Visit note: maker of carton-forming machines

The customer needs a miniature air cylinder with an adjustable stroke. It pushes and pulls a small gate that sets carton width. Fitters change the travel at each format change, and today they must take the cylinder apart to do it.

What they need:
- Volume: 4,000 a year.
- Travel: any setting from 17 to 22 mm, changed with ordinary spanners and the body closed. The retracted position must stay the same, because the gate is timed from it.
- Force: at least 200 N in each direction at 0.6 MPa, after friction.
- Pressure: the usual 1.0 MPa class. Nothing may yield at 1.5 MPa.
- Duty: up to 500 mm/s with a 0.3 kg gate, cushioned at both ends. The gate runs on its own guides.
- Surroundings: indoors, 0 to 60 °C, paper dust, filtered air.
- Room: a channel 42 mm wide, air fittings not counted, and 230 mm long with the rod in. Mass 450 g at most.

What it must fit:
- Bracket plates 5 mm thick, with a hole of 26.1 to 26.5 mm for an M26x1.5 threaded nose. Some machines hold the cylinder at the front, some at the rear.
- A rod fork threaded M10x1.25, screwed on 15 mm.
- G1/8 parallel fittings with a sealing face 13 mm across.
- Reed switches strapped round a body of up to 30 mm.

Cost matters as for any middle-of-the-range catalogue cylinder: not the cheapest, but no luxury. They don't expect to repair it.

We have what any small pneumatics firm has: machining, grinding, presses and an assembly room. Outside suppliers do castings, extrusions, mouldings, stampings, rubber, springs, tube, plating and heat treatment.

---

**What the gate asks of the cylinder**

1. **Bore 25, rod 10.** A 20 bore with an 8 rod has 264 mm² of ring area. That gives 158 N at 0.6 MPa, and about 143 N after a tenth is lost to the seals: too little. A 25 bore with a 10 rod has π/4 × (25² − 10²) = 412 mm², so 247 N, or about 223 N after the same loss. The load cases are 412 N at 1.0 MPa and 618 N at 1.5 MPa.

2. **Stroke 15 to 25.** A 25 stroke with 10 of adjustment covers 17 to 22 with room at both ends.

**Changing the travel without moving home**

3. **The stop sits on the rod behind the piston.** A screw through the rear cap, or a collar on the front rod, would limit the return stroke and so move the retracted position. A spacer inside would mean opening the body. The rod therefore runs out through both caps, and a stop on its rear half strikes the rear nose at the end of the out-stroke. The price is 62 mm of rod at the back. The gain is equal ring area, and so equal force, both ways.

4. **A stop nut on M10x1.25, jammed by a thin lock nut.** One turn changes the stroke by 1.25 mm, and eight turns cover the range. Both nuts have a 17 mm hexagon, because a 17 mm open-ended spanner is about 37 across its head and goes into the 42 mm channel; a 22 mm one, about 46 across, would not. At 15 N m the lock nut presses with about 15 / (0.2 × 0.010) = 7.5 kN, far above the 618 N that air at 1.5 MPa puts on the stop; the blow at the end of the stroke comes on top (point 15). The stop nut is counterbored 14 deep, so that it passes over the plain rod as it moves in.

5. **Length.** Behind the nose lie the 25 gap, a 5 bumper, the 26 stop nut and the 6 lock nut: 62. The body adds 115 over its noses and the front rod 31, so the rod is 208 long.

**A thin body that a switch can see through**

6. **Stainless 304 tube, 25 bore, 1 mm wall, rolled onto the caps.** Hoop stress at 1.5 MPa is 1.5 × 25 / (2 × 1) = 19 MPa. Tie rods would fit the channel, but they stand in the way of the switch strap and add four rods with their nuts. Screwed caps need a thicker wall; 2 mm would add about 40 g. Austenitic steel lets the magnet's field out and is ductile enough to roll. Each end is rolled 0.75 mm deep into a neck on the cap. The flank there is about 56 mm², so 618 N presses on it with 11 MPa.

7. **The tube is 58 long.** Two spigots take 17, the proud part of two bumpers 2, the piston with its magnet holder 13.5 and the travel 25.5. The last 0.5 keeps the piston off the front inner bumper, so the outside stop meets first even at the full 25.

**One cap for both ends**

8. **Two identical aluminium 6061-T6 caps.** Either can go in the bracket. Each carries an M26x1.5 nose 14 long with a 25.97 pilot at its shoulder. On a 5 mm plate the 8 mm mounting nut ends at 13, so the stop bumper meets the nose and not the nut. The nut is recessed 26.4 × 1.5 so that it also runs home over the pilot when there is no plate.

9. **Port.** The G1/8 port is 7.5 from the shoulder, on one of the cap's four flats, which are 30 across. It leaves room for a sealing face of 14, enough for the 13 mm fittings.

10. **Air reaches a resting piston.** Each inner bumper has four notches 3 wide, and stands 1 mm out of the cap: 12 mm² is open before the bumper gives. At 500 mm/s the piston takes 206 cm³/s, which is 17 m/s through the notches.

**Guiding the rod and holding the piston**

11. **Two wrapped bushes, 10 long and 93 between centres.** The C45 rod is ground to 9.92 and chromed to 9.96, which leaves 0.04 of play. A split acetal ring on the magnet holder stands 0.05 off the bore. It bears only under side load and doesn't fight the bushes.

12. **A one-piece rod, with piston and magnet holder crimped on.** A two-piece rod screwed into the piston could loosen when the nuts are tightened. Each disc has a collar squeezed into a rod groove with a 9 mm floor. One collar's flank is π/4 × (9.92² − 9²) = 13.7 mm², so 618 N gives 45 MPa.

13. **A ring magnet, 19 x 14 x 2, between the two discs.** A rubber washer, squeezed from 1.5 to 1.2, takes up its play. I estimate 9 mT at the switch.

14. **Sealing.** Cap O-rings are squeezed 20% (1.5 cord in a 1.2 gap), and the one under the piston 25% (1.0 in 0.75). Lip seals with wipers close the noses against dust.

15. **Soft ends.** About 0.22 kg of cylinder parts and the 0.3 kg gate carry 0.5 × 0.52 × 0.5² = 0.065 J at 500 mm/s, and the air still pushes. TPU bumpers are there to take this at both ends; how far they squeeze, and the peak force on stop and crimps, must be worked out before release.

**How each piece is made at 4,000 a year**

- Barrel: drawn tube, faced, chamfered and deburred, rolled at assembly.
- Caps: turned from bar, then flats and port milled, then anodised. Spigot and bush seat are cut in one chucking. Castings would still need every seat machined, and pores could leak.
- Rod: turned, flats milled, ground, hard-chromed. Threads have reliefs for the tool.
- Piston and magnet holder: turned from aluminium bar, with thin collars for crimping.
- Stop nut and mounting nuts: free-cutting steel, turned from round and hexagon bar, nickel-plated.
- Bumpers: injection-moulded TPU. Only small barbs have to strip from the mould.
- Magnet washer and label: die-cut from NBR sheet and PET film.
- Bought: bushes, seals, O-rings, wear ring, magnet, thin nuts, port plugs, thread protectors.

**Order of assembly**

1. Press a bush into each cap; fit rod seal, inner bumper and O-ring.
2. Put the seal on the piston; put wear ring, washer and magnet on the holder.
3. Fit the rod's O-ring. Slide the piston on from the front and the holder from the rear, clamp them together and crimp both collars.
4. Grease, and push the piston into the barrel.
5. Slide the caps on with sleeves over the threads, line up the ports, clamp the caps against the barrel's faced ends and roll both joints.
6. Test for leaks, starting pressure, stroke and switch signal.
7. Fit mounting nuts, stop nut with its bumper, lock nut, rod nut, label, plugs and protectors. Pack the cylinder with its leaflet.

**Check against the brief**

| Target | Verdict |
|---|---|
| 4,000 a year | not shown: bar work and two simple moulds suit it, but the machine hours are to be worked out |
| Travel 17 to 22, home fixed | travel met: 15 to 25; the setting doesn't move home, but the inner bumper's give can, and that is open |
| Spanners only, body closed | body closed: met; two 17 mm open-ended spanners, about 37 across the head, go into the 42 mm channel; their swing there to be tested, and so is a ring spanner passed over the rod's end |
| 200 N each way at 0.6 MPa | to be tested: about 223 N expected |
| 1.0 MPa class, no yield at 1.5 MPa | to be tested: stresses are low, but crimps and rolled joints need a pull test |
| 500 mm/s with 0.3 kg, cushioned | peak force to be calculated, then to be tested |
| 0 to 60 °C, dust | to be tested |
| 42 wide | met: 37 over the mounting nut's corners |
| 230 long | met: 208 |
| 450 g | met: rod 125, caps 90, stop nut 60, mounting nuts 45, barrel 37, rest 38; about 400 g |
| Bracket, fork, fittings | met: pilot 25.97 in 26.1; plate and nut 13 on a 14 nose; fork and nut 21 on a 22 rod end; 13 face where 14 fits; for a rear bracket the stop comes off first |
| Reed switch | strap met, on 27 of the 30 allowed; signal to be tested |
| Middle cost | not costed; needs suppliers' prices and our machine time before release |

Trade-offs I accept, and two points that stay open (the pinch gap and the bumpers' give):
- The rolled body can't be repaired.
- The gap between stop and nose can pinch a finger, so the machine must guard it; the customer must still be asked to confirm that. Fitters reach in there at each format change, so the air must be let out first; the leaflet packed with each cylinder must say both, and isn't in the model yet.
- Nothing keeps the rod from turning; the gate's guides must.
- The bumpers are elastic, so both end positions, home included, shift with pressure, heat and lasting set. I have to work out how far, and ask the customer what the gate's timing allows.
- At the full 25 stroke the lock nut is flush with the rod's tip, with no thread to spare.
- Fittings with a sealing face over 14 won't seat fully.
- The rear mounting nut, about 24.4 inside its thread, doesn't pass over the 25 mm stop. To mount the cylinder at the rear, the fitter takes the stop off and then sets the stroke again.
- The out-stroke switch must be moved after each change of stroke.

design.py (build123d, millimetres) builds the pieces and their assembly, and ends with product, the parts list, where each made piece names the folder of its shop programs. Its other words: bodies: what moves as one, the first standing still; joins: how the copies of a body hold; joints: a tree, each at 0 in the pose drawn; after: joints that move first; holds_by: the pair that keeps a setting, or hand, or load; loose: taken away before the rest moves; flexible: thin and springy; stops: copies that meet at the end of a range; order: each copy with the way it comes from, and how far; show: about six seconds of the product at work; stands: false if it is held, hung or bolted down; mounted: what a wall, door or bench holds; set: formed after fitting; comes_out: pulls right out; yearly: how many are made in a year; spec: the ratings, loads, sizes and flows of such a product; turn: leaves its place by turning; fills: oil, gas, sand, potting or vacuum in a vessel, not drawn.

FILE: design.py
"""Double-rod miniature air cylinder with an adjustable stop: bore 25, stroke 15 to 25."""
from math import cos, degrees, pi, radians, tan

from build123d import *


BORE, STROKE, ADJUSTMENT = 25, 25, 10
WORKING_BAR, RATED_BAR, PROOF_BAR, SEAL_LOSS = 6, 10, 15, 0.1
EDGE, CHAMFER = 0.2, 0.5  # broken edges, and chamfers that a hand meets
DRAFT = tan(radians(0.6))

# Threads
NOSE_D, NOSE_PITCH, NOSE_L = 26, 1.5, 14  # M26x1.5 for the mounting bracket
ROD_THREAD, ROD_PITCH = 10, 1.25  # M10x1.25 for a rod fork or eye
PORT_D, PORT_PITCH, PORT_AT = 9.73, 0.907, 7.5  # G1/8 port, ISO 228, the parallel option
THREAD_LEAD = 1

# Barrel and label
BARREL_D, BARREL_L = 27, 33 + STROKE
MOUTH_FLARE, MOUTH_L = 1, 0.9  # lead-in for the piston seal and the O-rings
NECK_DEPTH, NECK_L, NECK_RAMP = 0.75, 2, 1  # rolled onto the caps
RIDGE_H, RIDGE_W = 0.2, 1  # thrown up by the roller
LABEL_L, LABEL_W, LABEL_T, LABEL_R = 40, 20, 0.1, 1

# End cap
CAP_D, CAP_FLATS, CAP_L = 33.5, 30, 14.5
PILOT_D, PILOT_L = NOSE_D - 0.03, 1.5  # 26 h9, centres the nose in its bracket
NOSE_RELIEF_D, NOSE_RELIEF_L = 23.8, 1.5
SPIGOT_D, SPIGOT_L, SPIGOT_LEAD = BORE - 0.02, 8.5, 0.5  # a close slip fit, which the rolling closes
CAP_RING_ID, CAP_RING_CORD = 22.5, 1.5  # O-ring
CAP_GROOVE_D, CAP_GROOVE_W, CAP_GROOVE_AT = 22.6, 2, 2
AIRWAY_D, ROD_HOLE, WIPER_HOLE = 13, 10.5, 12
BUSH_D, BUSH_L, BUSH_AT = 12, 10, -2  # H7 seat of a wrapped bush ISO 3547
BUSH_MOUTH_L, BUSH_LEAD = 1.4, 0.6  # 20 degree lead-ins
ROD_SEAL_D, ROD_SEAL_H, ROD_SEAL_W, ROD_SEAL_AT = 14, 2.8, 3, 12.5

# Inner bumper
BUMPER_D, BUMPER_ID, BUMPER_H, BUMPER_PROUD = 19, 14.5, 4, 1
BUMPER_FOOT_D, BUMPER_FOOT_H, BUMPER_LEAD = 20, 1.8, 1  # snaps into the spigot
NOTCH_W, NOTCH_DEPTH = 3, 1.5  # let the air onto the piston's face

# Piston and magnet holder, each crimped into a groove of the rod by its collar
PISTON_D, PISTON_L, PISTON_BORE, PISTON_LEAD = 24.5, 5, 10, 0.4
PISTON_SEAL_ID, PISTON_SEAL_T, PISTON_SEAL_W = 18, 2.3, 2.6
COLLAR_D, COLLAR_L, COLLAR_WAIST = 12.5, 4, 11.7
HOLDER_L, HUB_D, HUB_L = 8.5, 13.8, 3.2
MAGNET_D, MAGNET_ID, MAGNET_T, WASHER_T = 19, 14, 2, 1.5  # the washer is squeezed a fifth and bulges to 20.4
WEAR_D, WEAR_ID, WEAR_W, WEAR_GROOVE_W, WEAR_GAP = BORE - 0.1, 21.9, 2.5, 2.7, 1.5  # groove ISO 10766

# Piston rod; it runs through both caps in one piece
ROD_D = 9.92  # as ground; 10 e8 over its 20 um of hard chrome, which leaves 0.04 of play in the bushes
FRONT_OUT, REAR_OUT = 31, 27 + STROKE + ADJUSTMENT  # beyond the noses, retracted
FRONT_END_L, ROD_FLATS, ROD_FLATS_L, ROD_FLATS_R = 22, 8, 4, 2
ROD_RELIEF_D, RELIEF_L = 8.2, 2  # thread reliefs
CRIMP_D, CRIMP_W = 9, 1.5  # floor of the grooves under the collars
ROD_RING_ID, ROD_RING_CORD, ROD_GROOVE_W = 8.5, 1, 1.5  # O-ring under the piston
CENTRE_HOLE = 3  # in the front end

# Nuts and stop
MOUNT_NUT_AF, MOUNT_NUT_T = 32, 8
MOUNT_RECESS_D = NOSE_D + 0.4  # passes over the nose's pilot
NUT_AF, NUT_T = 17, 6
STOP_D, STOP_L, STOP_AF, STOP_CORNERS, STOP_HEX_L = 25, 26, NUT_AF, 19, 8  # a larger spanner won't go into the channel
STOP_BORE, STOP_BORE_L = 14, 14  # passes over the plain rod
PAD_D, PAD_T, PAD_R = 25.5, 5, 1.5  # the white stop bumper; the host machine guards the gap that it closes
PAD_SPIGOT_D, PAD_SPIGOT_L = STOP_BORE + 0.4, 7
BARB_D, BARB_AT, BARB_L = 15.2, 4.3, 1.5  # on that spigot
BARB_GROOVE_D, BARB_GROOVE_AT, BARB_GROOVE_W = 15.4, 4, 2

# Shipping plugs and thread protectors
PLUG_D, PLUG_RIM, PLUG_MOUTH, PLUG_MOUTH_L = 11.2, 0.8, 6.6, 1.5
PLUG_L, PLUG_KEY, PLUG_FLOOR, PLUG_R = 5, 5, 1.2, 0.3  # threaded shank and hexagon socket
PROTECTOR_D, PROTECTOR_L, PROTECTOR_R, NIB_D, NIB_H = 11.5, 17, 3.5, 3.4, 1
PROTECTOR_WALL = 0.9

# Sizes that follow
NECK_D = BORE - 2 * NECK_DEPTH
CAP_BACK = -CAP_L - SPIGOT_L
NOSE_THREAD_AT = PILOT_L + NOSE_RELIEF_L
RECESS_FLOOR = CAP_BACK + BUMPER_H - BUMPER_PROUD
SHOULDER_X = BARREL_L / 2 + CAP_L
NOSE_X = SHOULDER_X + NOSE_L
HOLDER_X = SHOULDER_X + CAP_BACK - BUMPER_PROUD
PISTON_X = HOLDER_X - HOLDER_L - PISTON_L
ROD_X, ROD_L = -NOSE_X - FRONT_OUT, FRONT_OUT + 2 * NOSE_X + REAR_OUT
ROD_RING_AT = PISTON_X + PISTON_L / 2 - ROD_X
CRIMPS_AT = PISTON_X - COLLAR_L / 2 - ROD_X, HOLDER_X + COLLAR_L / 2 - ROD_X
REAR_END_L = NUT_T + STOP_L - STOP_BORE_L + ADJUSTMENT  # its shoulder ends the stop nut's travel
WEAR_AT = (HOLDER_L - HUB_L) / 2
NEWTONS_A_BAR = pi / 4 * (BORE**2 - ROD_THREAD**2) / 10

SET_IN = 3 * ROD_PITCH
STOP_X = NOSE_X + STROKE - SET_IN + PAD_T
ROD_NUT_X = ROD_X + FRONT_END_L
PROTECTOR_GAP = 1.5
FRONT_NUT_TURN, REAR_NUT_TURN, ROD_TURN, ROD_NUT_TURN, STOP_TURN, LABEL_TURN = 18, 30, 33, 25, -4, 12
AXIS_Z = MOUNT_NUT_AF / 2 / cos(radians(30)) * cos(radians(FRONT_NUT_TURN))

UP = (Align.CENTER, Align.CENTER, Align.MIN)


def section(*points):
    """Half section of a round piece about z, from (diameter, z) points."""
    with BuildSketch(Plane.XZ) as half:
        with BuildLine():
            Polyline(*[(d / 2, z) for d, z in points], close=True)
        make_face()
    return half.sketch


def band(inner, outer, z, length):
    """Half section of a plain ring, bore or groove."""
    return section((inner, z), (outer, z), (outer, z + length), (inner, z + length))


def crimp(floor, top, z):
    """Half section of a crimp about z, with 45 degree flanks."""
    narrow, wide = CRIMP_W / 2, (CRIMP_W + top - floor) / 2
    return section((floor, z - narrow), (top, z - wide), (top, z + wide), (floor, z + narrow))


def rims(piece, d):
    """The circular edges of one diameter, from the lowest up."""
    return piece.edges().filter_by(GeomType.CIRCLE).filter_by(lambda e: abs(2 * e.radius - d) < 0.001).sort_by(Axis.Z)


def make_barrel():
    """As rolled onto the caps."""
    end, neck_d = BARREL_L / 2, BARREL_D - 2 * NECK_DEPTH
    neck, ramp = end - NECK_L, end - NECK_L - NECK_RAMP
    half = [(BORE, ramp), (NECK_D, neck), (NECK_D, end - MOUTH_L), (NECK_D + MOUTH_FLARE, end), (neck_d, end), (neck_d, neck),
            (BARREL_D, ramp), (BARREL_D + 2 * RIDGE_H, ramp - RIDGE_W / 2), (BARREL_D, ramp - RIDGE_W)]
    with BuildPart() as barrel:
        revolve(section(*half, *[(d, -z) for d, z in reversed(half)]))
    return barrel.part


def make_label():
    r = BARREL_D / 2
    wrap = degrees(LABEL_W / (r + LABEL_T / 2))
    with BuildPart() as label:
        film = band(BARREL_D, BARREL_D + 2 * LABEL_T, -LABEL_L / 2, LABEL_L)
        revolve(film.rotate(Axis.Z, -wrap / 2), revolution_arc=wrap)
        fillet(label.edges().sort_by(SortBy.LENGTH)[:4], LABEL_R)
    return label.part


def make_end_cap():
    """The mounting shoulder is z = 0; the nose points up, the port along x."""
    neck = -CAP_L - NECK_L
    with BuildPart() as cap:
        revolve(band(0, CAP_D, -CAP_L, CAP_L))
        chamfer(rims(cap, CAP_D), CHAMFER)
        Box(CAP_FLATS, CAP_FLATS, 2 * CAP_D, mode=Mode.INTERSECT)
        # nose with its pilot and thread relief
        revolve(band(0, PILOT_D, 0, PILOT_L))
        chamfer(rims(cap, PILOT_D)[-1], EDGE)
        revolve(section((0, 0), (NOSE_RELIEF_D, 0), (NOSE_RELIEF_D, NOSE_THREAD_AT), (NOSE_D, NOSE_THREAD_AT + THREAD_LEAD),
                        (NOSE_D, NOSE_L - THREAD_LEAD), (NOSE_RELIEF_D, NOSE_L), (0, NOSE_L)))
        # spigot with the neck for the barrel and the O-ring groove
        revolve(section((0, CAP_BACK), (SPIGOT_D - SPIGOT_LEAD, CAP_BACK), (SPIGOT_D, CAP_BACK + SPIGOT_LEAD),
                        (SPIGOT_D, neck - NECK_RAMP), (NECK_D, neck), (NECK_D, -CAP_L), (0, -CAP_L)))
        revolve(band(CAP_GROOVE_D, CAP_D, CAP_BACK + CAP_GROOVE_AT, CAP_GROOVE_W), mode=Mode.SUBTRACT)
        # bumper recess, room for the piston's collar, airway, bush seat and rod hole
        for d, to in (BUMPER_D, RECESS_FLOOR), (BUMPER_ID, -CAP_L), (AIRWAY_D, BUSH_AT), (BUSH_D, BUSH_AT + BUSH_L), (ROD_HOLE, NOSE_L):
            revolve(band(0, d, CAP_BACK, to - CAP_BACK), mode=Mode.SUBTRACT)
        chamfer(rims(cap, BUMPER_D)[0], EDGE)
        with Locations((0, 0, BUSH_AT)):
            Cone(AIRWAY_D / 2, BUSH_D / 2, BUSH_MOUTH_L, align=UP, mode=Mode.SUBTRACT)
        revolve(band(0, BUMPER_FOOT_D, RECESS_FLOOR, -BUMPER_FOOT_H), mode=Mode.SUBTRACT)
        revolve(band(0, ROD_SEAL_D, ROD_SEAL_AT, -ROD_SEAL_W), mode=Mode.SUBTRACT)
        revolve(band(0, WIPER_HOLE, ROD_SEAL_AT, NOSE_L), mode=Mode.SUBTRACT)
        with Locations(Plane((0, 0, -PORT_AT), z_dir=(1, 0, 0))):
            Cylinder(PORT_D / 2, CAP_D, align=UP, mode=Mode.SUBTRACT)
    return cap.part


def make_inner_bumper():
    with BuildPart() as bumper:
        revolve(section((BUMPER_ID, 0), (BUMPER_D - EDGE, 0), (BUMPER_FOOT_D, BUMPER_LEAD), (BUMPER_FOOT_D, BUMPER_FOOT_H),
                        (BUMPER_D, BUMPER_FOOT_H), (BUMPER_D, BUMPER_H), (BUMPER_ID, BUMPER_H)))
        with Locations((0, 0, BUMPER_H - NOTCH_DEPTH)), PolarLocations(BUMPER_D / 2, 4):
            Box(BUMPER_D / 2, NOTCH_W, NOTCH_DEPTH, align=UP, mode=Mode.SUBTRACT)
    return bumper.part


def make_piston_rod():
    """The front tip is z = 0."""
    with BuildPart() as rod:
        for tip, shoulder, out in (0, FRONT_END_L, -1), (ROD_L, ROD_L - REAR_END_L, 1):  # each half, with its relief and thread
            relief = shoulder + out * RELIEF_L
            revolve(section((0, ROD_L / 2), (ROD_D, ROD_L / 2), (ROD_D, shoulder - out * CHAMFER), (ROD_D - CHAMFER, shoulder),
                            (ROD_RELIEF_D, shoulder), (ROD_RELIEF_D, relief), (ROD_THREAD, relief),
                            (ROD_THREAD, tip - out * THREAD_LEAD), (ROD_RELIEF_D, tip), (0, tip)))
        Cone(CENTRE_HOLE / 2, 0, CENTRE_HOLE / 2 / tan(radians(30)), align=UP, mode=Mode.SUBTRACT)
        revolve(band(ROD_RING_ID, PISTON_BORE, ROD_RING_AT - ROD_GROOVE_W / 2, ROD_GROOVE_W), mode=Mode.SUBTRACT)
        for z in CRIMPS_AT:
            revolve(crimp(CRIMP_D, PISTON_BORE, z), mode=Mode.SUBTRACT)
        with BuildSketch(Plane.YZ), Locations((0, FRONT_END_L + ROD_FLATS_L / 2)):
            with GridLocations(ROD_FLATS + 2 * ROD_FLATS_R, 0, 2, 1):  # spanner flats
                SlotCenterToCenter(ROD_FLATS_L, 2 * ROD_FLATS_R, rotation=90)
        extrude(amount=ROD_D, both=True, mode=Mode.SUBTRACT)
    return rod.part


def disc(length, groove_d, groove_w, crimped):
    """A grooved disc that stands on z = 0, with its collar below."""
    with BuildPart() as body:
        revolve(band(PISTON_BORE, PISTON_D, 0, length))
        chamfer(rims(body, PISTON_D), EDGE)
        revolve(band(groove_d, BORE, (length - groove_w) / 2, groove_w), mode=Mode.SUBTRACT)
        revolve(band(PISTON_BORE, COLLAR_D, 0, -COLLAR_L))
        chamfer(rims(body, PISTON_BORE)[0], EDGE)
        if crimped:
            revolve(crimp(COLLAR_WAIST, COLLAR_D, -COLLAR_L / 2), mode=Mode.SUBTRACT)
            revolve(crimp(CRIMP_D, PISTON_BORE, -COLLAR_L / 2))
    return body.part


def make_piston(crimped=True):
    with BuildPart() as piston:
        add(disc(PISTON_L, PISTON_SEAL_ID, PISTON_SEAL_W, crimped))
        chamfer(rims(piston, PISTON_BORE)[-1], PISTON_LEAD)
    return piston.part


def make_magnet_holder(crimped=True):
    with BuildPart() as holder:
        add(disc(HOLDER_L - HUB_L, WEAR_ID, WEAR_GROOVE_W, crimped))
        revolve(band(PISTON_BORE, HUB_D, 0, HOLDER_L))
        chamfer(rims(holder, HUB_D)[-1], EDGE)
        chamfer(rims(holder, PISTON_BORE)[-1], PISTON_LEAD)
    return holder.part


def make_magnet_washer():
    with BuildPart() as washer:
        revolve(band(MAGNET_ID, MAGNET_D, 0, WASHER_T))
    return washer.part


def make_wear_ring():
    with BuildPart() as ring:
        revolve(band(WEAR_ID, WEAR_D, -WEAR_W / 2, WEAR_W))
        with Locations((-WEAR_D / 2, 0, 0)):
            Box(WEAR_D / 2, WEAR_GAP, WEAR_W, mode=Mode.SUBTRACT)
    return ring.part


def hex_nut(d, flats, thickness):
    wide = 1.2 * flats
    bevel = (wide - flats) / 2 * tan(radians(30))
    with BuildPart() as nut:
        revolve(section((d, 0), (flats - EDGE, 0), (wide - EDGE, bevel), (wide - EDGE, thickness - bevel),
                        (flats - EDGE, thickness), (d, thickness)))
        chamfer(rims(nut, d), EDGE)
        with BuildSketch():
            RegularPolygon(flats / 2, 6, major_radius=False)
        extrude(amount=thickness, mode=Mode.INTERSECT)
    return nut.part


def make_mounting_nut():
    with BuildPart() as nut:
        add(hex_nut(NOSE_D, MOUNT_NUT_AF, MOUNT_NUT_T))
        revolve(band(0, MOUNT_RECESS_D, 0, PILOT_L), mode=Mode.SUBTRACT)
    return nut.part


def make_rod_nut():
    return hex_nut(ROD_THREAD, NUT_AF, NUT_T)


def make_stop_nut():
    with BuildPart() as stop:
        revolve(band(0, STOP_CORNERS, 0, STOP_L))
        chamfer(rims(stop, STOP_CORNERS)[-1], CHAMFER)
        with BuildSketch():
            RegularPolygon(STOP_AF / 2, 6, major_radius=False)
        extrude(amount=STOP_L, mode=Mode.INTERSECT)
        split(bisect_by=Plane.XY.offset(STOP_L - STOP_HEX_L))
        revolve(band(0, STOP_D, 0, STOP_L - STOP_HEX_L))
        revolve(band(0, STOP_BORE, 0, STOP_BORE_L), mode=Mode.SUBTRACT)
        Hole(ROD_THREAD / 2)
        chamfer([*rims(stop, STOP_D), rims(stop, STOP_BORE)[0]], CHAMFER)
        chamfer(rims(stop, ROD_THREAD)[-1], EDGE)
        revolve(band(0, BARB_GROOVE_D, BARB_GROOVE_AT, BARB_GROOVE_W), mode=Mode.SUBTRACT)
    return stop.part


def make_stop_bumper():
    """The face against the stop nut is z = 0; the spigot points up."""
    face_d, tip_d = PAD_D - 2 * DRAFT * PAD_T, PAD_SPIGOT_D - 2 * DRAFT * PAD_SPIGOT_L
    with BuildPart() as pad:
        revolve(section((ROD_HOLE + 2 * DRAFT * (PAD_T + PAD_SPIGOT_L), -PAD_T), (face_d, -PAD_T), (PAD_D, 0),
                        (PAD_SPIGOT_D, 0), (tip_d, PAD_SPIGOT_L), (ROD_HOLE, PAD_SPIGOT_L)))
        fillet(rims(pad, face_d), PAD_R)
        chamfer(rims(pad, tip_d), CHAMFER)
        revolve(section((STOP_BORE, BARB_GROOVE_AT), (BARB_D, BARB_AT), (BARB_D, BARB_AT + CHAMFER), (STOP_BORE, BARB_AT + BARB_L)))
    return pad.part


def make_port_plug():
    with BuildPart() as plug:
        revolve(band(0, PLUG_D, 0, PLUG_RIM))
        revolve(band(0, PORT_D, 0, -PLUG_L))
        chamfer(rims(plug, PORT_D)[0], CHAMFER)
        revolve(band(0, PLUG_MOUTH, PLUG_RIM, -PLUG_MOUTH_L), mode=Mode.SUBTRACT)
        fillet(rims(plug, PLUG_MOUTH), PLUG_R)
        with BuildSketch(Plane.XY.offset(PLUG_FLOOR - PLUG_L)):
            RegularPolygon(PLUG_KEY / 2, 6, major_radius=False)
        extrude(amount=PLUG_L, taper=-1, mode=Mode.SUBTRACT)
        fillet(plug.faces().filter_by(Plane.XY).sort_by(Axis.Z)[1].edges(), PLUG_R)
    return plug.part


def make_thread_protector():
    top_d, wall = PROTECTOR_D - 2 * DRAFT * PROTECTOR_L, PROTECTOR_WALL
    with BuildPart() as protector:
        Cone(PROTECTOR_D / 2, top_d / 2, PROTECTOR_L, align=UP)
        Cone(PROTECTOR_D / 2 - wall, top_d / 2 - wall, PROTECTOR_L - wall, align=UP, mode=Mode.SUBTRACT)
        fillet(rims(protector, top_d), PROTECTOR_R)
        fillet(rims(protector, top_d - 2 * wall), PROTECTOR_R - wall)
        with Locations((0, 0, PROTECTOR_L)):
            Cone(NIB_D / 2, NIB_D / 2 - NIB_H, NIB_H, align=UP)
        fillet(rims(protector, NIB_D - 2 * NIB_H), NIB_H)
    return protector.part


def make_bush():
    # Sold oversize, and drawn at the size that its seat gives it
    with BuildPart() as bush:
        revolve(section((ROD_THREAD, 0), (BUSH_D - 2 * EDGE, 0), (BUSH_D, BUSH_LEAD), (BUSH_D, BUSH_L - BUSH_LEAD),
                        (BUSH_D - 2 * EDGE, BUSH_L), (ROD_THREAD, BUSH_L)))
        chamfer(rims(bush, ROD_THREAD), EDGE)
        with Locations((0, -BUSH_D / 2, 0)):  # butt joint of the strip
            Box(EDGE, BUSH_D, BUSH_L, align=UP, mode=Mode.SUBTRACT)
    return bush.part


def make_magnet():
    with BuildPart() as magnet:
        revolve(band(MAGNET_ID, MAGNET_D, 0, MAGNET_T))
        fillet(magnet.edges().filter_by(GeomType.CIRCLE), EDGE)
    return magnet.part


def make_rod_seal():
    """The heel is z = 0; two pressure lips point down and the wiper lip up."""
    inner, outer, h, grip = ROD_THREAD, ROD_SEAL_D, ROD_SEAL_H, 0.4
    middle = (inner + outer) / 2
    with BuildPart() as seal:
        revolve(section((inner - grip, -h), (inner + 1, -h), (middle, -h / 2), (outer - 1, -h), (outer + grip, -h), (outer, 0),
                        (middle - grip, 0), (inner + 1, 1), (inner - grip, 1), (inner + grip, -h / 4)))
    return seal.part


def make_piston_seal():
    grip = 0.8
    with BuildPart() as seal:
        with BuildSketch(Plane.XZ), Locations(((BORE + grip + PISTON_SEAL_ID) / 4, 0)):
            SlotOverall((BORE + grip - PISTON_SEAL_ID) / 2, PISTON_SEAL_T)
            with GridLocations(0, PISTON_SEAL_T + grip / 2, 1, 2):  # the waist holds grease
                Circle(0.6, mode=Mode.SUBTRACT)
        revolve(axis=Axis.Z)
    return seal.part


def o_ring(bore, cord):
    with BuildPart() as ring:
        Torus((bore + cord) / 2, cord / 2)
    return ring.part


def make_cap_o_ring():
    return o_ring(CAP_RING_ID, CAP_RING_CORD)


def make_piston_o_ring():
    return o_ring(ROD_RING_ID, ROD_RING_CORD)


FRONT, REAR = ENDS = -1, 1


def on_axis(x, way=REAR, turn=0):
    """A place on the cylinder's axis: the piece's z points to that end, and its x up, then turned."""
    return Location((x, 0, AXIS_Z), (turn, 0, 0)) * Plane((0, 0, 0), x_dir=(0, 0, 1), z_dir=(way, 0, 0)).location


def port(end):
    return [end * (SHOULDER_X - PORT_AT), 0, AXIS_Z + CAP_FLATS / 2]


if __name__ == "__main__":
    cap, bush, rod_seal, bumper = make_end_cap(), make_bush(), make_rod_seal(), make_inner_bumper()
    cap_ring, mounting_nut, nut = make_cap_o_ring(), make_mounting_nut(), make_rod_nut()
    plug, protector = make_port_plug(), make_thread_protector()
    ring_x = SHOULDER_X + CAP_BACK + CAP_GROOVE_AT + CAP_GROOVE_W / 2
    assembly = Compound(children=[
        on_axis(0) * make_barrel(),  # Barrel-1
        on_axis(0, turn=LABEL_TURN) * make_label(),  # Label-1
        *[on_axis(end * SHOULDER_X, end) * cap for end in ENDS],  # End cap
        *[on_axis(end * (SHOULDER_X + BUSH_AT), end) * bush for end in ENDS],  # Bush
        *[on_axis(end * (SHOULDER_X + ROD_SEAL_AT), end) * rod_seal for end in ENDS],  # Rod seal
        *[on_axis(end * (SHOULDER_X + RECESS_FLOOR), -end) * bumper for end in ENDS],  # Inner bumper
        *[on_axis(end * ring_x) * cap_ring for end in ENDS],  # Cap O-ring
        *[Location(tuple(port(end))) * plug for end in ENDS],  # Port plug
        on_axis(-SHOULDER_X, FRONT, FRONT_NUT_TURN) * mounting_nut,  # Mounting nut-1
        on_axis(SHOULDER_X, REAR, REAR_NUT_TURN) * mounting_nut,  # Mounting nut-2
        on_axis(ROD_X, REAR, ROD_TURN) * make_piston_rod(),  # Piston rod-1
        on_axis(PISTON_X + PISTON_L / 2) * make_piston_o_ring(),  # Piston O-ring-1
        on_axis(PISTON_X) * make_piston(),  # Piston-1
        on_axis(PISTON_X + PISTON_L / 2) * make_piston_seal(),  # Piston seal-1
        on_axis(PISTON_X + PISTON_L) * make_magnet(),  # Magnet-1
        on_axis(PISTON_X + PISTON_L + HUB_L, FRONT) * make_magnet_washer(),  # Magnet washer-1
        on_axis(HOLDER_X, FRONT) * make_magnet_holder(),  # Magnet holder-1
        on_axis(HOLDER_X - WEAR_AT, turn=180) * make_wear_ring(),  # Wear ring-1
        on_axis(ROD_NUT_X, FRONT, ROD_NUT_TURN) * nut,  # Rod nut-1
        on_axis(STOP_X, turn=180) * make_stop_bumper(),  # Stop bumper-1
        on_axis(STOP_X, REAR, STOP_TURN) * make_stop_nut(),  # Stop nut-1
        on_axis(STOP_X + STOP_L, REAR, STOP_TURN) * nut,  # Lock nut-1
        on_axis(ROD_NUT_X - NUT_T - PROTECTOR_GAP, FRONT) * protector,  # Thread protector-1
        on_axis(STOP_X + STOP_L + NUT_T) * protector,  # Thread protector-2
    ])


def thread(male, d, pitch, start, end):
    return {"male": male, "d": d, "pitch": pitch, "from": [0, 0, start], "to": [0, 0, end]}


def put(copy, end, travel):
    return {"put": [copy], "from": [end, 0, 0], "travel": travel}


def cap_steps(n, end):
    return [{"put": [f"End cap-{n}"]}, put(f"Bush-{n}", -end, 35), put(f"Rod seal-{n}", end, 10),
            put(f"Inner bumper-{n}", -end, 10), put(f"Cap O-ring-{n}", -end, 10)]


CENTRE = [0, 0, AXIS_Z]
LONGEST, SHORTEST = 360 * SET_IN / ROD_PITCH, 360 * (SET_IN - ADJUSTMENT) / ROD_PITCH  # turn of the stop nut
OFF_THE_ROD, PLUG_OUT = LONGEST + 15 * 360, 8 * 360
UNPACKED = {"front plug": PLUG_OUT, "rear plug": PLUG_OUT, "front protector": 25, "rear protector": 25}
BLUE = "#2347c0 plastic"

product = {
    "name": "Adjustable-stroke miniature air cylinder 25 x 25-10",
    "yearly": 4000,
    "stands": False, "mounted": ["End cap-1"],  # by its nose, in a bracket
    "pieces": {
        "Barrel": {"folder": "barrel", "material": "stainless steel 304", "finish": "stainless steel", "set": True},
        "Label": {"folder": "label", "material": "PET", "finish": "white plastic", "flexible": True},
        "End cap": {"folder": "end_cap", "material": "aluminium 6061-T6", "finish": "aluminium", "threads": [
            thread(True, NOSE_D, NOSE_PITCH, NOSE_THREAD_AT, NOSE_L),
            {"male": False, "d": PORT_D, "pitch": PORT_PITCH, "from": [CAP_FLATS / 2, 0, -PORT_AT], "to": [AIRWAY_D / 2, 0, -PORT_AT]}]},
        "Inner bumper": {"folder": "inner_bumper", "material": "TPU", "finish": "#e0d8b8 plastic"},
        "Mounting nut": {"folder": "mounting_nut", "material": "free-cutting steel 11SMnPb30", "finish": "nickel",
                         "threads": [thread(False, NOSE_D, NOSE_PITCH, PILOT_L, MOUNT_NUT_T)]},
        "Piston rod": {"folder": "piston_rod", "material": "steel C45", "finish": "chrome", "threads": [
            thread(True, ROD_THREAD, ROD_PITCH, 0, FRONT_END_L - RELIEF_L),
            thread(True, ROD_THREAD, ROD_PITCH, ROD_L - REAR_END_L + RELIEF_L, ROD_L)]},
        "Piston": {"folder": "piston", "material": "aluminium 6061-T6", "finish": "aluminium", "set": True},
        "Magnet holder": {"folder": "magnet_holder", "material": "aluminium 6061-T6", "finish": "aluminium", "set": True},
        "Magnet washer": {"folder": "magnet_washer", "material": "rubber NBR", "finish": "black rubber"},
        "Stop nut": {"folder": "stop_nut", "material": "free-cutting steel 11SMnPb30", "finish": "nickel",
                     "threads": [thread(False, ROD_THREAD, ROD_PITCH, STOP_BORE_L, STOP_L)]},
        "Stop bumper": {"folder": "stop_bumper", "material": "TPU", "finish": "white plastic"},
        "Wear ring": {"bought": "split piston guide ring ISO 10766, 25 x 21.9 x 2.5", "material": "acetal (POM)",
                      "finish": "white plastic", "grams": 0.4, "flexible": True},
        "Port plug": {"bought": "threaded dust plug G1/8 with hexagon socket", "material": "HDPE", "finish": BLUE, "grams": 0.3,
                      "threads": [thread(True, PORT_D, PORT_PITCH, 0, -PLUG_L)]},
        "Thread protector": {"bought": "dip-moulded soft vinyl cap 9.7 x 16", "finish": BLUE, "grams": 0.6,
                             "material": "TPE"},
        **{name: {"bought": "thin hexagon nut JIS B 1181 M10x1.25, 17 x 6", "material": "steel", "finish": "zinc steel", "grams": 8,
                  "threads": [thread(False, ROD_THREAD, ROD_PITCH, 0, NUT_T)]} for name in ("Rod nut", "Lock nut")},
        "Bush": {"bought": "wrapped composite bush 10 x 12 x 10", "finish": "tin-plated steel", "grams": 2.6,
                 "material": "mild steel strip with sintered bronze and PTFE lining"},
        "Magnet": {"bought": "ring magnet 19 x 14 x 2, magnetised along, neodymium", "material": "neodymium magnet",
                   "finish": "nickel", "grams": 1.9},
        # The lips of the two bought seals are their maker's
        "Rod seal": {"bought": "pneumatic rod lip seal with wiper 10 x 14 x 3.8, NBR, 16 bar", "material": "rubber NBR",
                     "finish": "black rubber", "grams": 0.3},
        "Piston seal": {"bought": "double-acting pneumatic piston seal 25 x 18 x 2.3, NBR, 16 bar", "material": "rubber NBR",
                        "finish": "black rubber", "grams": 0.6},
        "Cap O-ring": {"bought": f"ORING {CAP_RING_ID}x{CAP_RING_CORD}", "material": "rubber NBR"},
        "Piston O-ring": {"bought": f"ORING {ROD_RING_ID}x{ROD_RING_CORD}", "material": "rubber NBR"},
    },
    "bodies": {
        "body": ["Barrel-1"],
        "rod": ["Piston rod-1", "Piston-1", "Piston seal-1", "Piston O-ring-1", "Magnet-1", "Magnet washer-1",
                "Magnet holder-1", "Wear ring-1"],
        "stop": ["Stop nut-1", "Stop bumper-1"],
        "lock nut": ["Lock nut-1"], "rod nut": ["Rod nut-1"],
        "front nut": ["Mounting nut-1"], "rear nut": ["Mounting nut-2"],
        "front plug": ["Port plug-1"], "rear plug": ["Port plug-2"],
        "front protector": ["Thread protector-1"], "rear protector": ["Thread protector-2"],
    },
    "joins": [
        *[["Barrel-1", f"End cap-{n}", "crimp"] for n in (1, 2)],  # rolled into the necks
        *[[f"Bush-{n}", f"End cap-{n}", "press"] for n in (1, 2)],
        *[[f"Inner bumper-{n}", f"End cap-{n}", "snap"] for n in (1, 2)],
        ["Stop bumper-1", "Stop nut-1", "snap"],  # a tight spigot with a barb
        ["Piston-1", "Piston rod-1", "crimp"], ["Magnet holder-1", "Piston rod-1", "crimp"],
        ["Label-1", "Barrel-1", "glue"],
    ],
    "joints": [
        # Air moves the rod and holds it at each end; nothing keys it against turning
        {"name": "stroke", "type": "turn-slide", "on": "body", "moves": "rod", "at": CENTRE, "axis": [FRONT, 0, 0],
         "range": {"slide": [0, STROKE], "turn": [0, 360]}, "after": {"lock": LONGEST, "adjust": LONGEST}, "holds_by": "load"},
        {"name": "adjust", "type": "screw", "on": "rod", "moves": "stop", "at": CENTRE, "axis": [REAR, 0, 0], "pitch": ROD_PITCH,
         "range": [SHORTEST, OFF_THE_ROD], "after": {"lock": OFF_THE_ROD}, "comes_out": True, "holds_by": ["Lock nut-1", "Stop nut-1"]},
        {"name": "lock", "type": "screw", "on": "rod", "moves": "lock nut", "at": CENTRE, "axis": [REAR, 0, 0], "pitch": ROD_PITCH,
         "range": [SHORTEST, OFF_THE_ROD], "after": {"adjust": SHORTEST}, "comes_out": True},
        {"name": "rod nut", "type": "screw", "on": "rod", "moves": "rod nut", "at": CENTRE, "axis": [FRONT, 0, 0], "pitch": ROD_PITCH,
         "range": [0, 360 * FRONT_END_L / ROD_PITCH], "comes_out": True},
        *[{"name": name, "type": "screw", "on": "body", "moves": name, "at": CENTRE, "axis": [end, 0, 0], "pitch": NOSE_PITCH,
           "range": [0, 360 * NOSE_L / NOSE_PITCH], "comes_out": True} for name, end in (("front nut", FRONT), ("rear nut", REAR))],
        *[{"name": name, "type": "screw", "on": "body", "moves": name, "at": port(end), "axis": [0, 0, 1], "pitch": PORT_PITCH,
           "range": [0, PLUG_OUT], "comes_out": True} for name, end in (("front plug", FRONT), ("rear plug", REAR))],
        *[{"name": name, "type": "slide", "on": "rod", "moves": name, "at": CENTRE, "axis": [end, 0, 0],
           "range": [0, UNPACKED[name]], "loose": True} for name, end in (("front protector", FRONT), ("rear protector", REAR))],
    ],
    "stops": [
        {"joint": "stroke.slide", "at": 0, "between": ["Magnet holder-1", "Inner bumper-2"]},
        # The adjustable stop ends the stroke at every setting; the front inner bumper stands 0.5 beyond the longest
        {"joint": "stroke.slide", "at": STROKE, "between": ["Stop bumper-1", "End cap-2"]},
    ],
    "order": [  # threaded pieces are screwed on, and seals pass threads and edges on sleeves
        {"put": ["Barrel-1"]},
        {"group": "piston", "steps": [{"put": ["Piston-1"]}, put("Piston seal-1", FRONT, 10)]},
        {"group": "holder", "steps": [{"put": ["Magnet holder-1"]}, put("Wear ring-1", REAR, 10),
                                      put("Magnet washer-1", FRONT, 10), put("Magnet-1", FRONT, 10)]},
        # Piston and holder are clamped together in a jig, then both collars are crimped
        {"group": "rod", "steps": [{"put": ["Piston rod-1"]}, put("Piston O-ring-1", FRONT, 105), put("@piston", FRONT, 105),
                                   put("@holder", REAR, 115)]},
        put("@rod", REAR, 125),  # greased
        {"group": "front cap", "steps": cap_steps(1, FRONT)}, put("@front cap", FRONT, 75),
        {"group": "rear cap", "steps": cap_steps(2, REAR)}, put("@rear cap", REAR, 105),
        # The caps are clamped square against the barrel's faced ends, then both ends are rolled
        put("Mounting nut-1", FRONT, 50), put("Mounting nut-2", REAR, 80),
        {"group": "stop", "steps": [{"put": ["Stop nut-1"]}, put("Stop bumper-1", FRONT, 12)]}, put("@stop", REAR, 45),
        put("Lock nut-1", REAR, 15), put("Rod nut-1", FRONT, 25),
        {"put": ["Label-1"], "from": [0, 0, 1], "travel": 15},
        {"put": ["Port plug-1", "Port plug-2"], "from": [0, 0, 1], "travel": 10},
        put("Thread protector-1", FRONT, 20), put("Thread protector-2", REAR, 10),
    ],
    "fills": [{"in": "Barrel-1", "of": "grease", "litres": 0.0005}],  # a film on bore, rod and seals, for life
    "show": [
        {"move": UNPACKED, "seconds": 0.8},
        {"move": {"lock": LONGEST}, "seconds": 0.5},
        {"move": {"adjust": LONGEST}, "seconds": 0.5},
        {"move": {"stroke.slide": STROKE}, "seconds": 0.8},
        {"move": {"stroke.slide": 0}, "seconds": 0.8},
        {"move": {"adjust": SHORTEST}, "seconds": 0.9},
        {"move": {"lock": SHORTEST}, "seconds": 0.7},
        {"move": {"stroke.slide": STROKE - ADJUSTMENT}, "seconds": 0.6},
        {"move": {"stroke.slide": 0}, "seconds": 0.6},
    ],
    "spec": {
        "size": [226, None, None], "grams": 400,
        "mates": [["End cap-1", "G1/8 port", port(FRONT), [0, 0, 1]], ["End cap-2", "G1/8 port", port(REAR), [0, 0, 1]],
                  ["End cap-1", "M26x1.5"], ["End cap-2", "M26x1.5"],
                  ["Piston rod-1", "rod thread M10x1.25", [ROD_X + 1.5 * ROD_THREAD, 0, AXIS_Z], [REAR, 0, 0]]],  # a fork goes on 1.5 d
        "work": [{"drive": "stroke.slide", "by": "fluid", "out": "stroke.slide", "travel": STROKE,
                  "rated": round(WORKING_BAR * NEWTONS_A_BAR), "newtons": round((1 - SEAL_LOSS) * WORKING_BAR * NEWTONS_A_BAR)}],
        "loads": [{"in": "Barrel-1", "bar": PROOF_BAR}, {"joint": "stroke.slide", "newtons": round(RATED_BAR * NEWTONS_A_BAR)}],
        "flows": [{"of": "air", "bar": RATED_BAR, "bore": 3, "open": UNPACKED,
                   "in": [port(end)[0], 0, AXIS_Z + AIRWAY_D / 2 + 2],
                   "out": [end * (HOLDER_X + BUMPER_PROUD / 2), 0, AXIS_Z + (BUMPER_D + BORE) / 4]} for end in ENDS],
    },
}
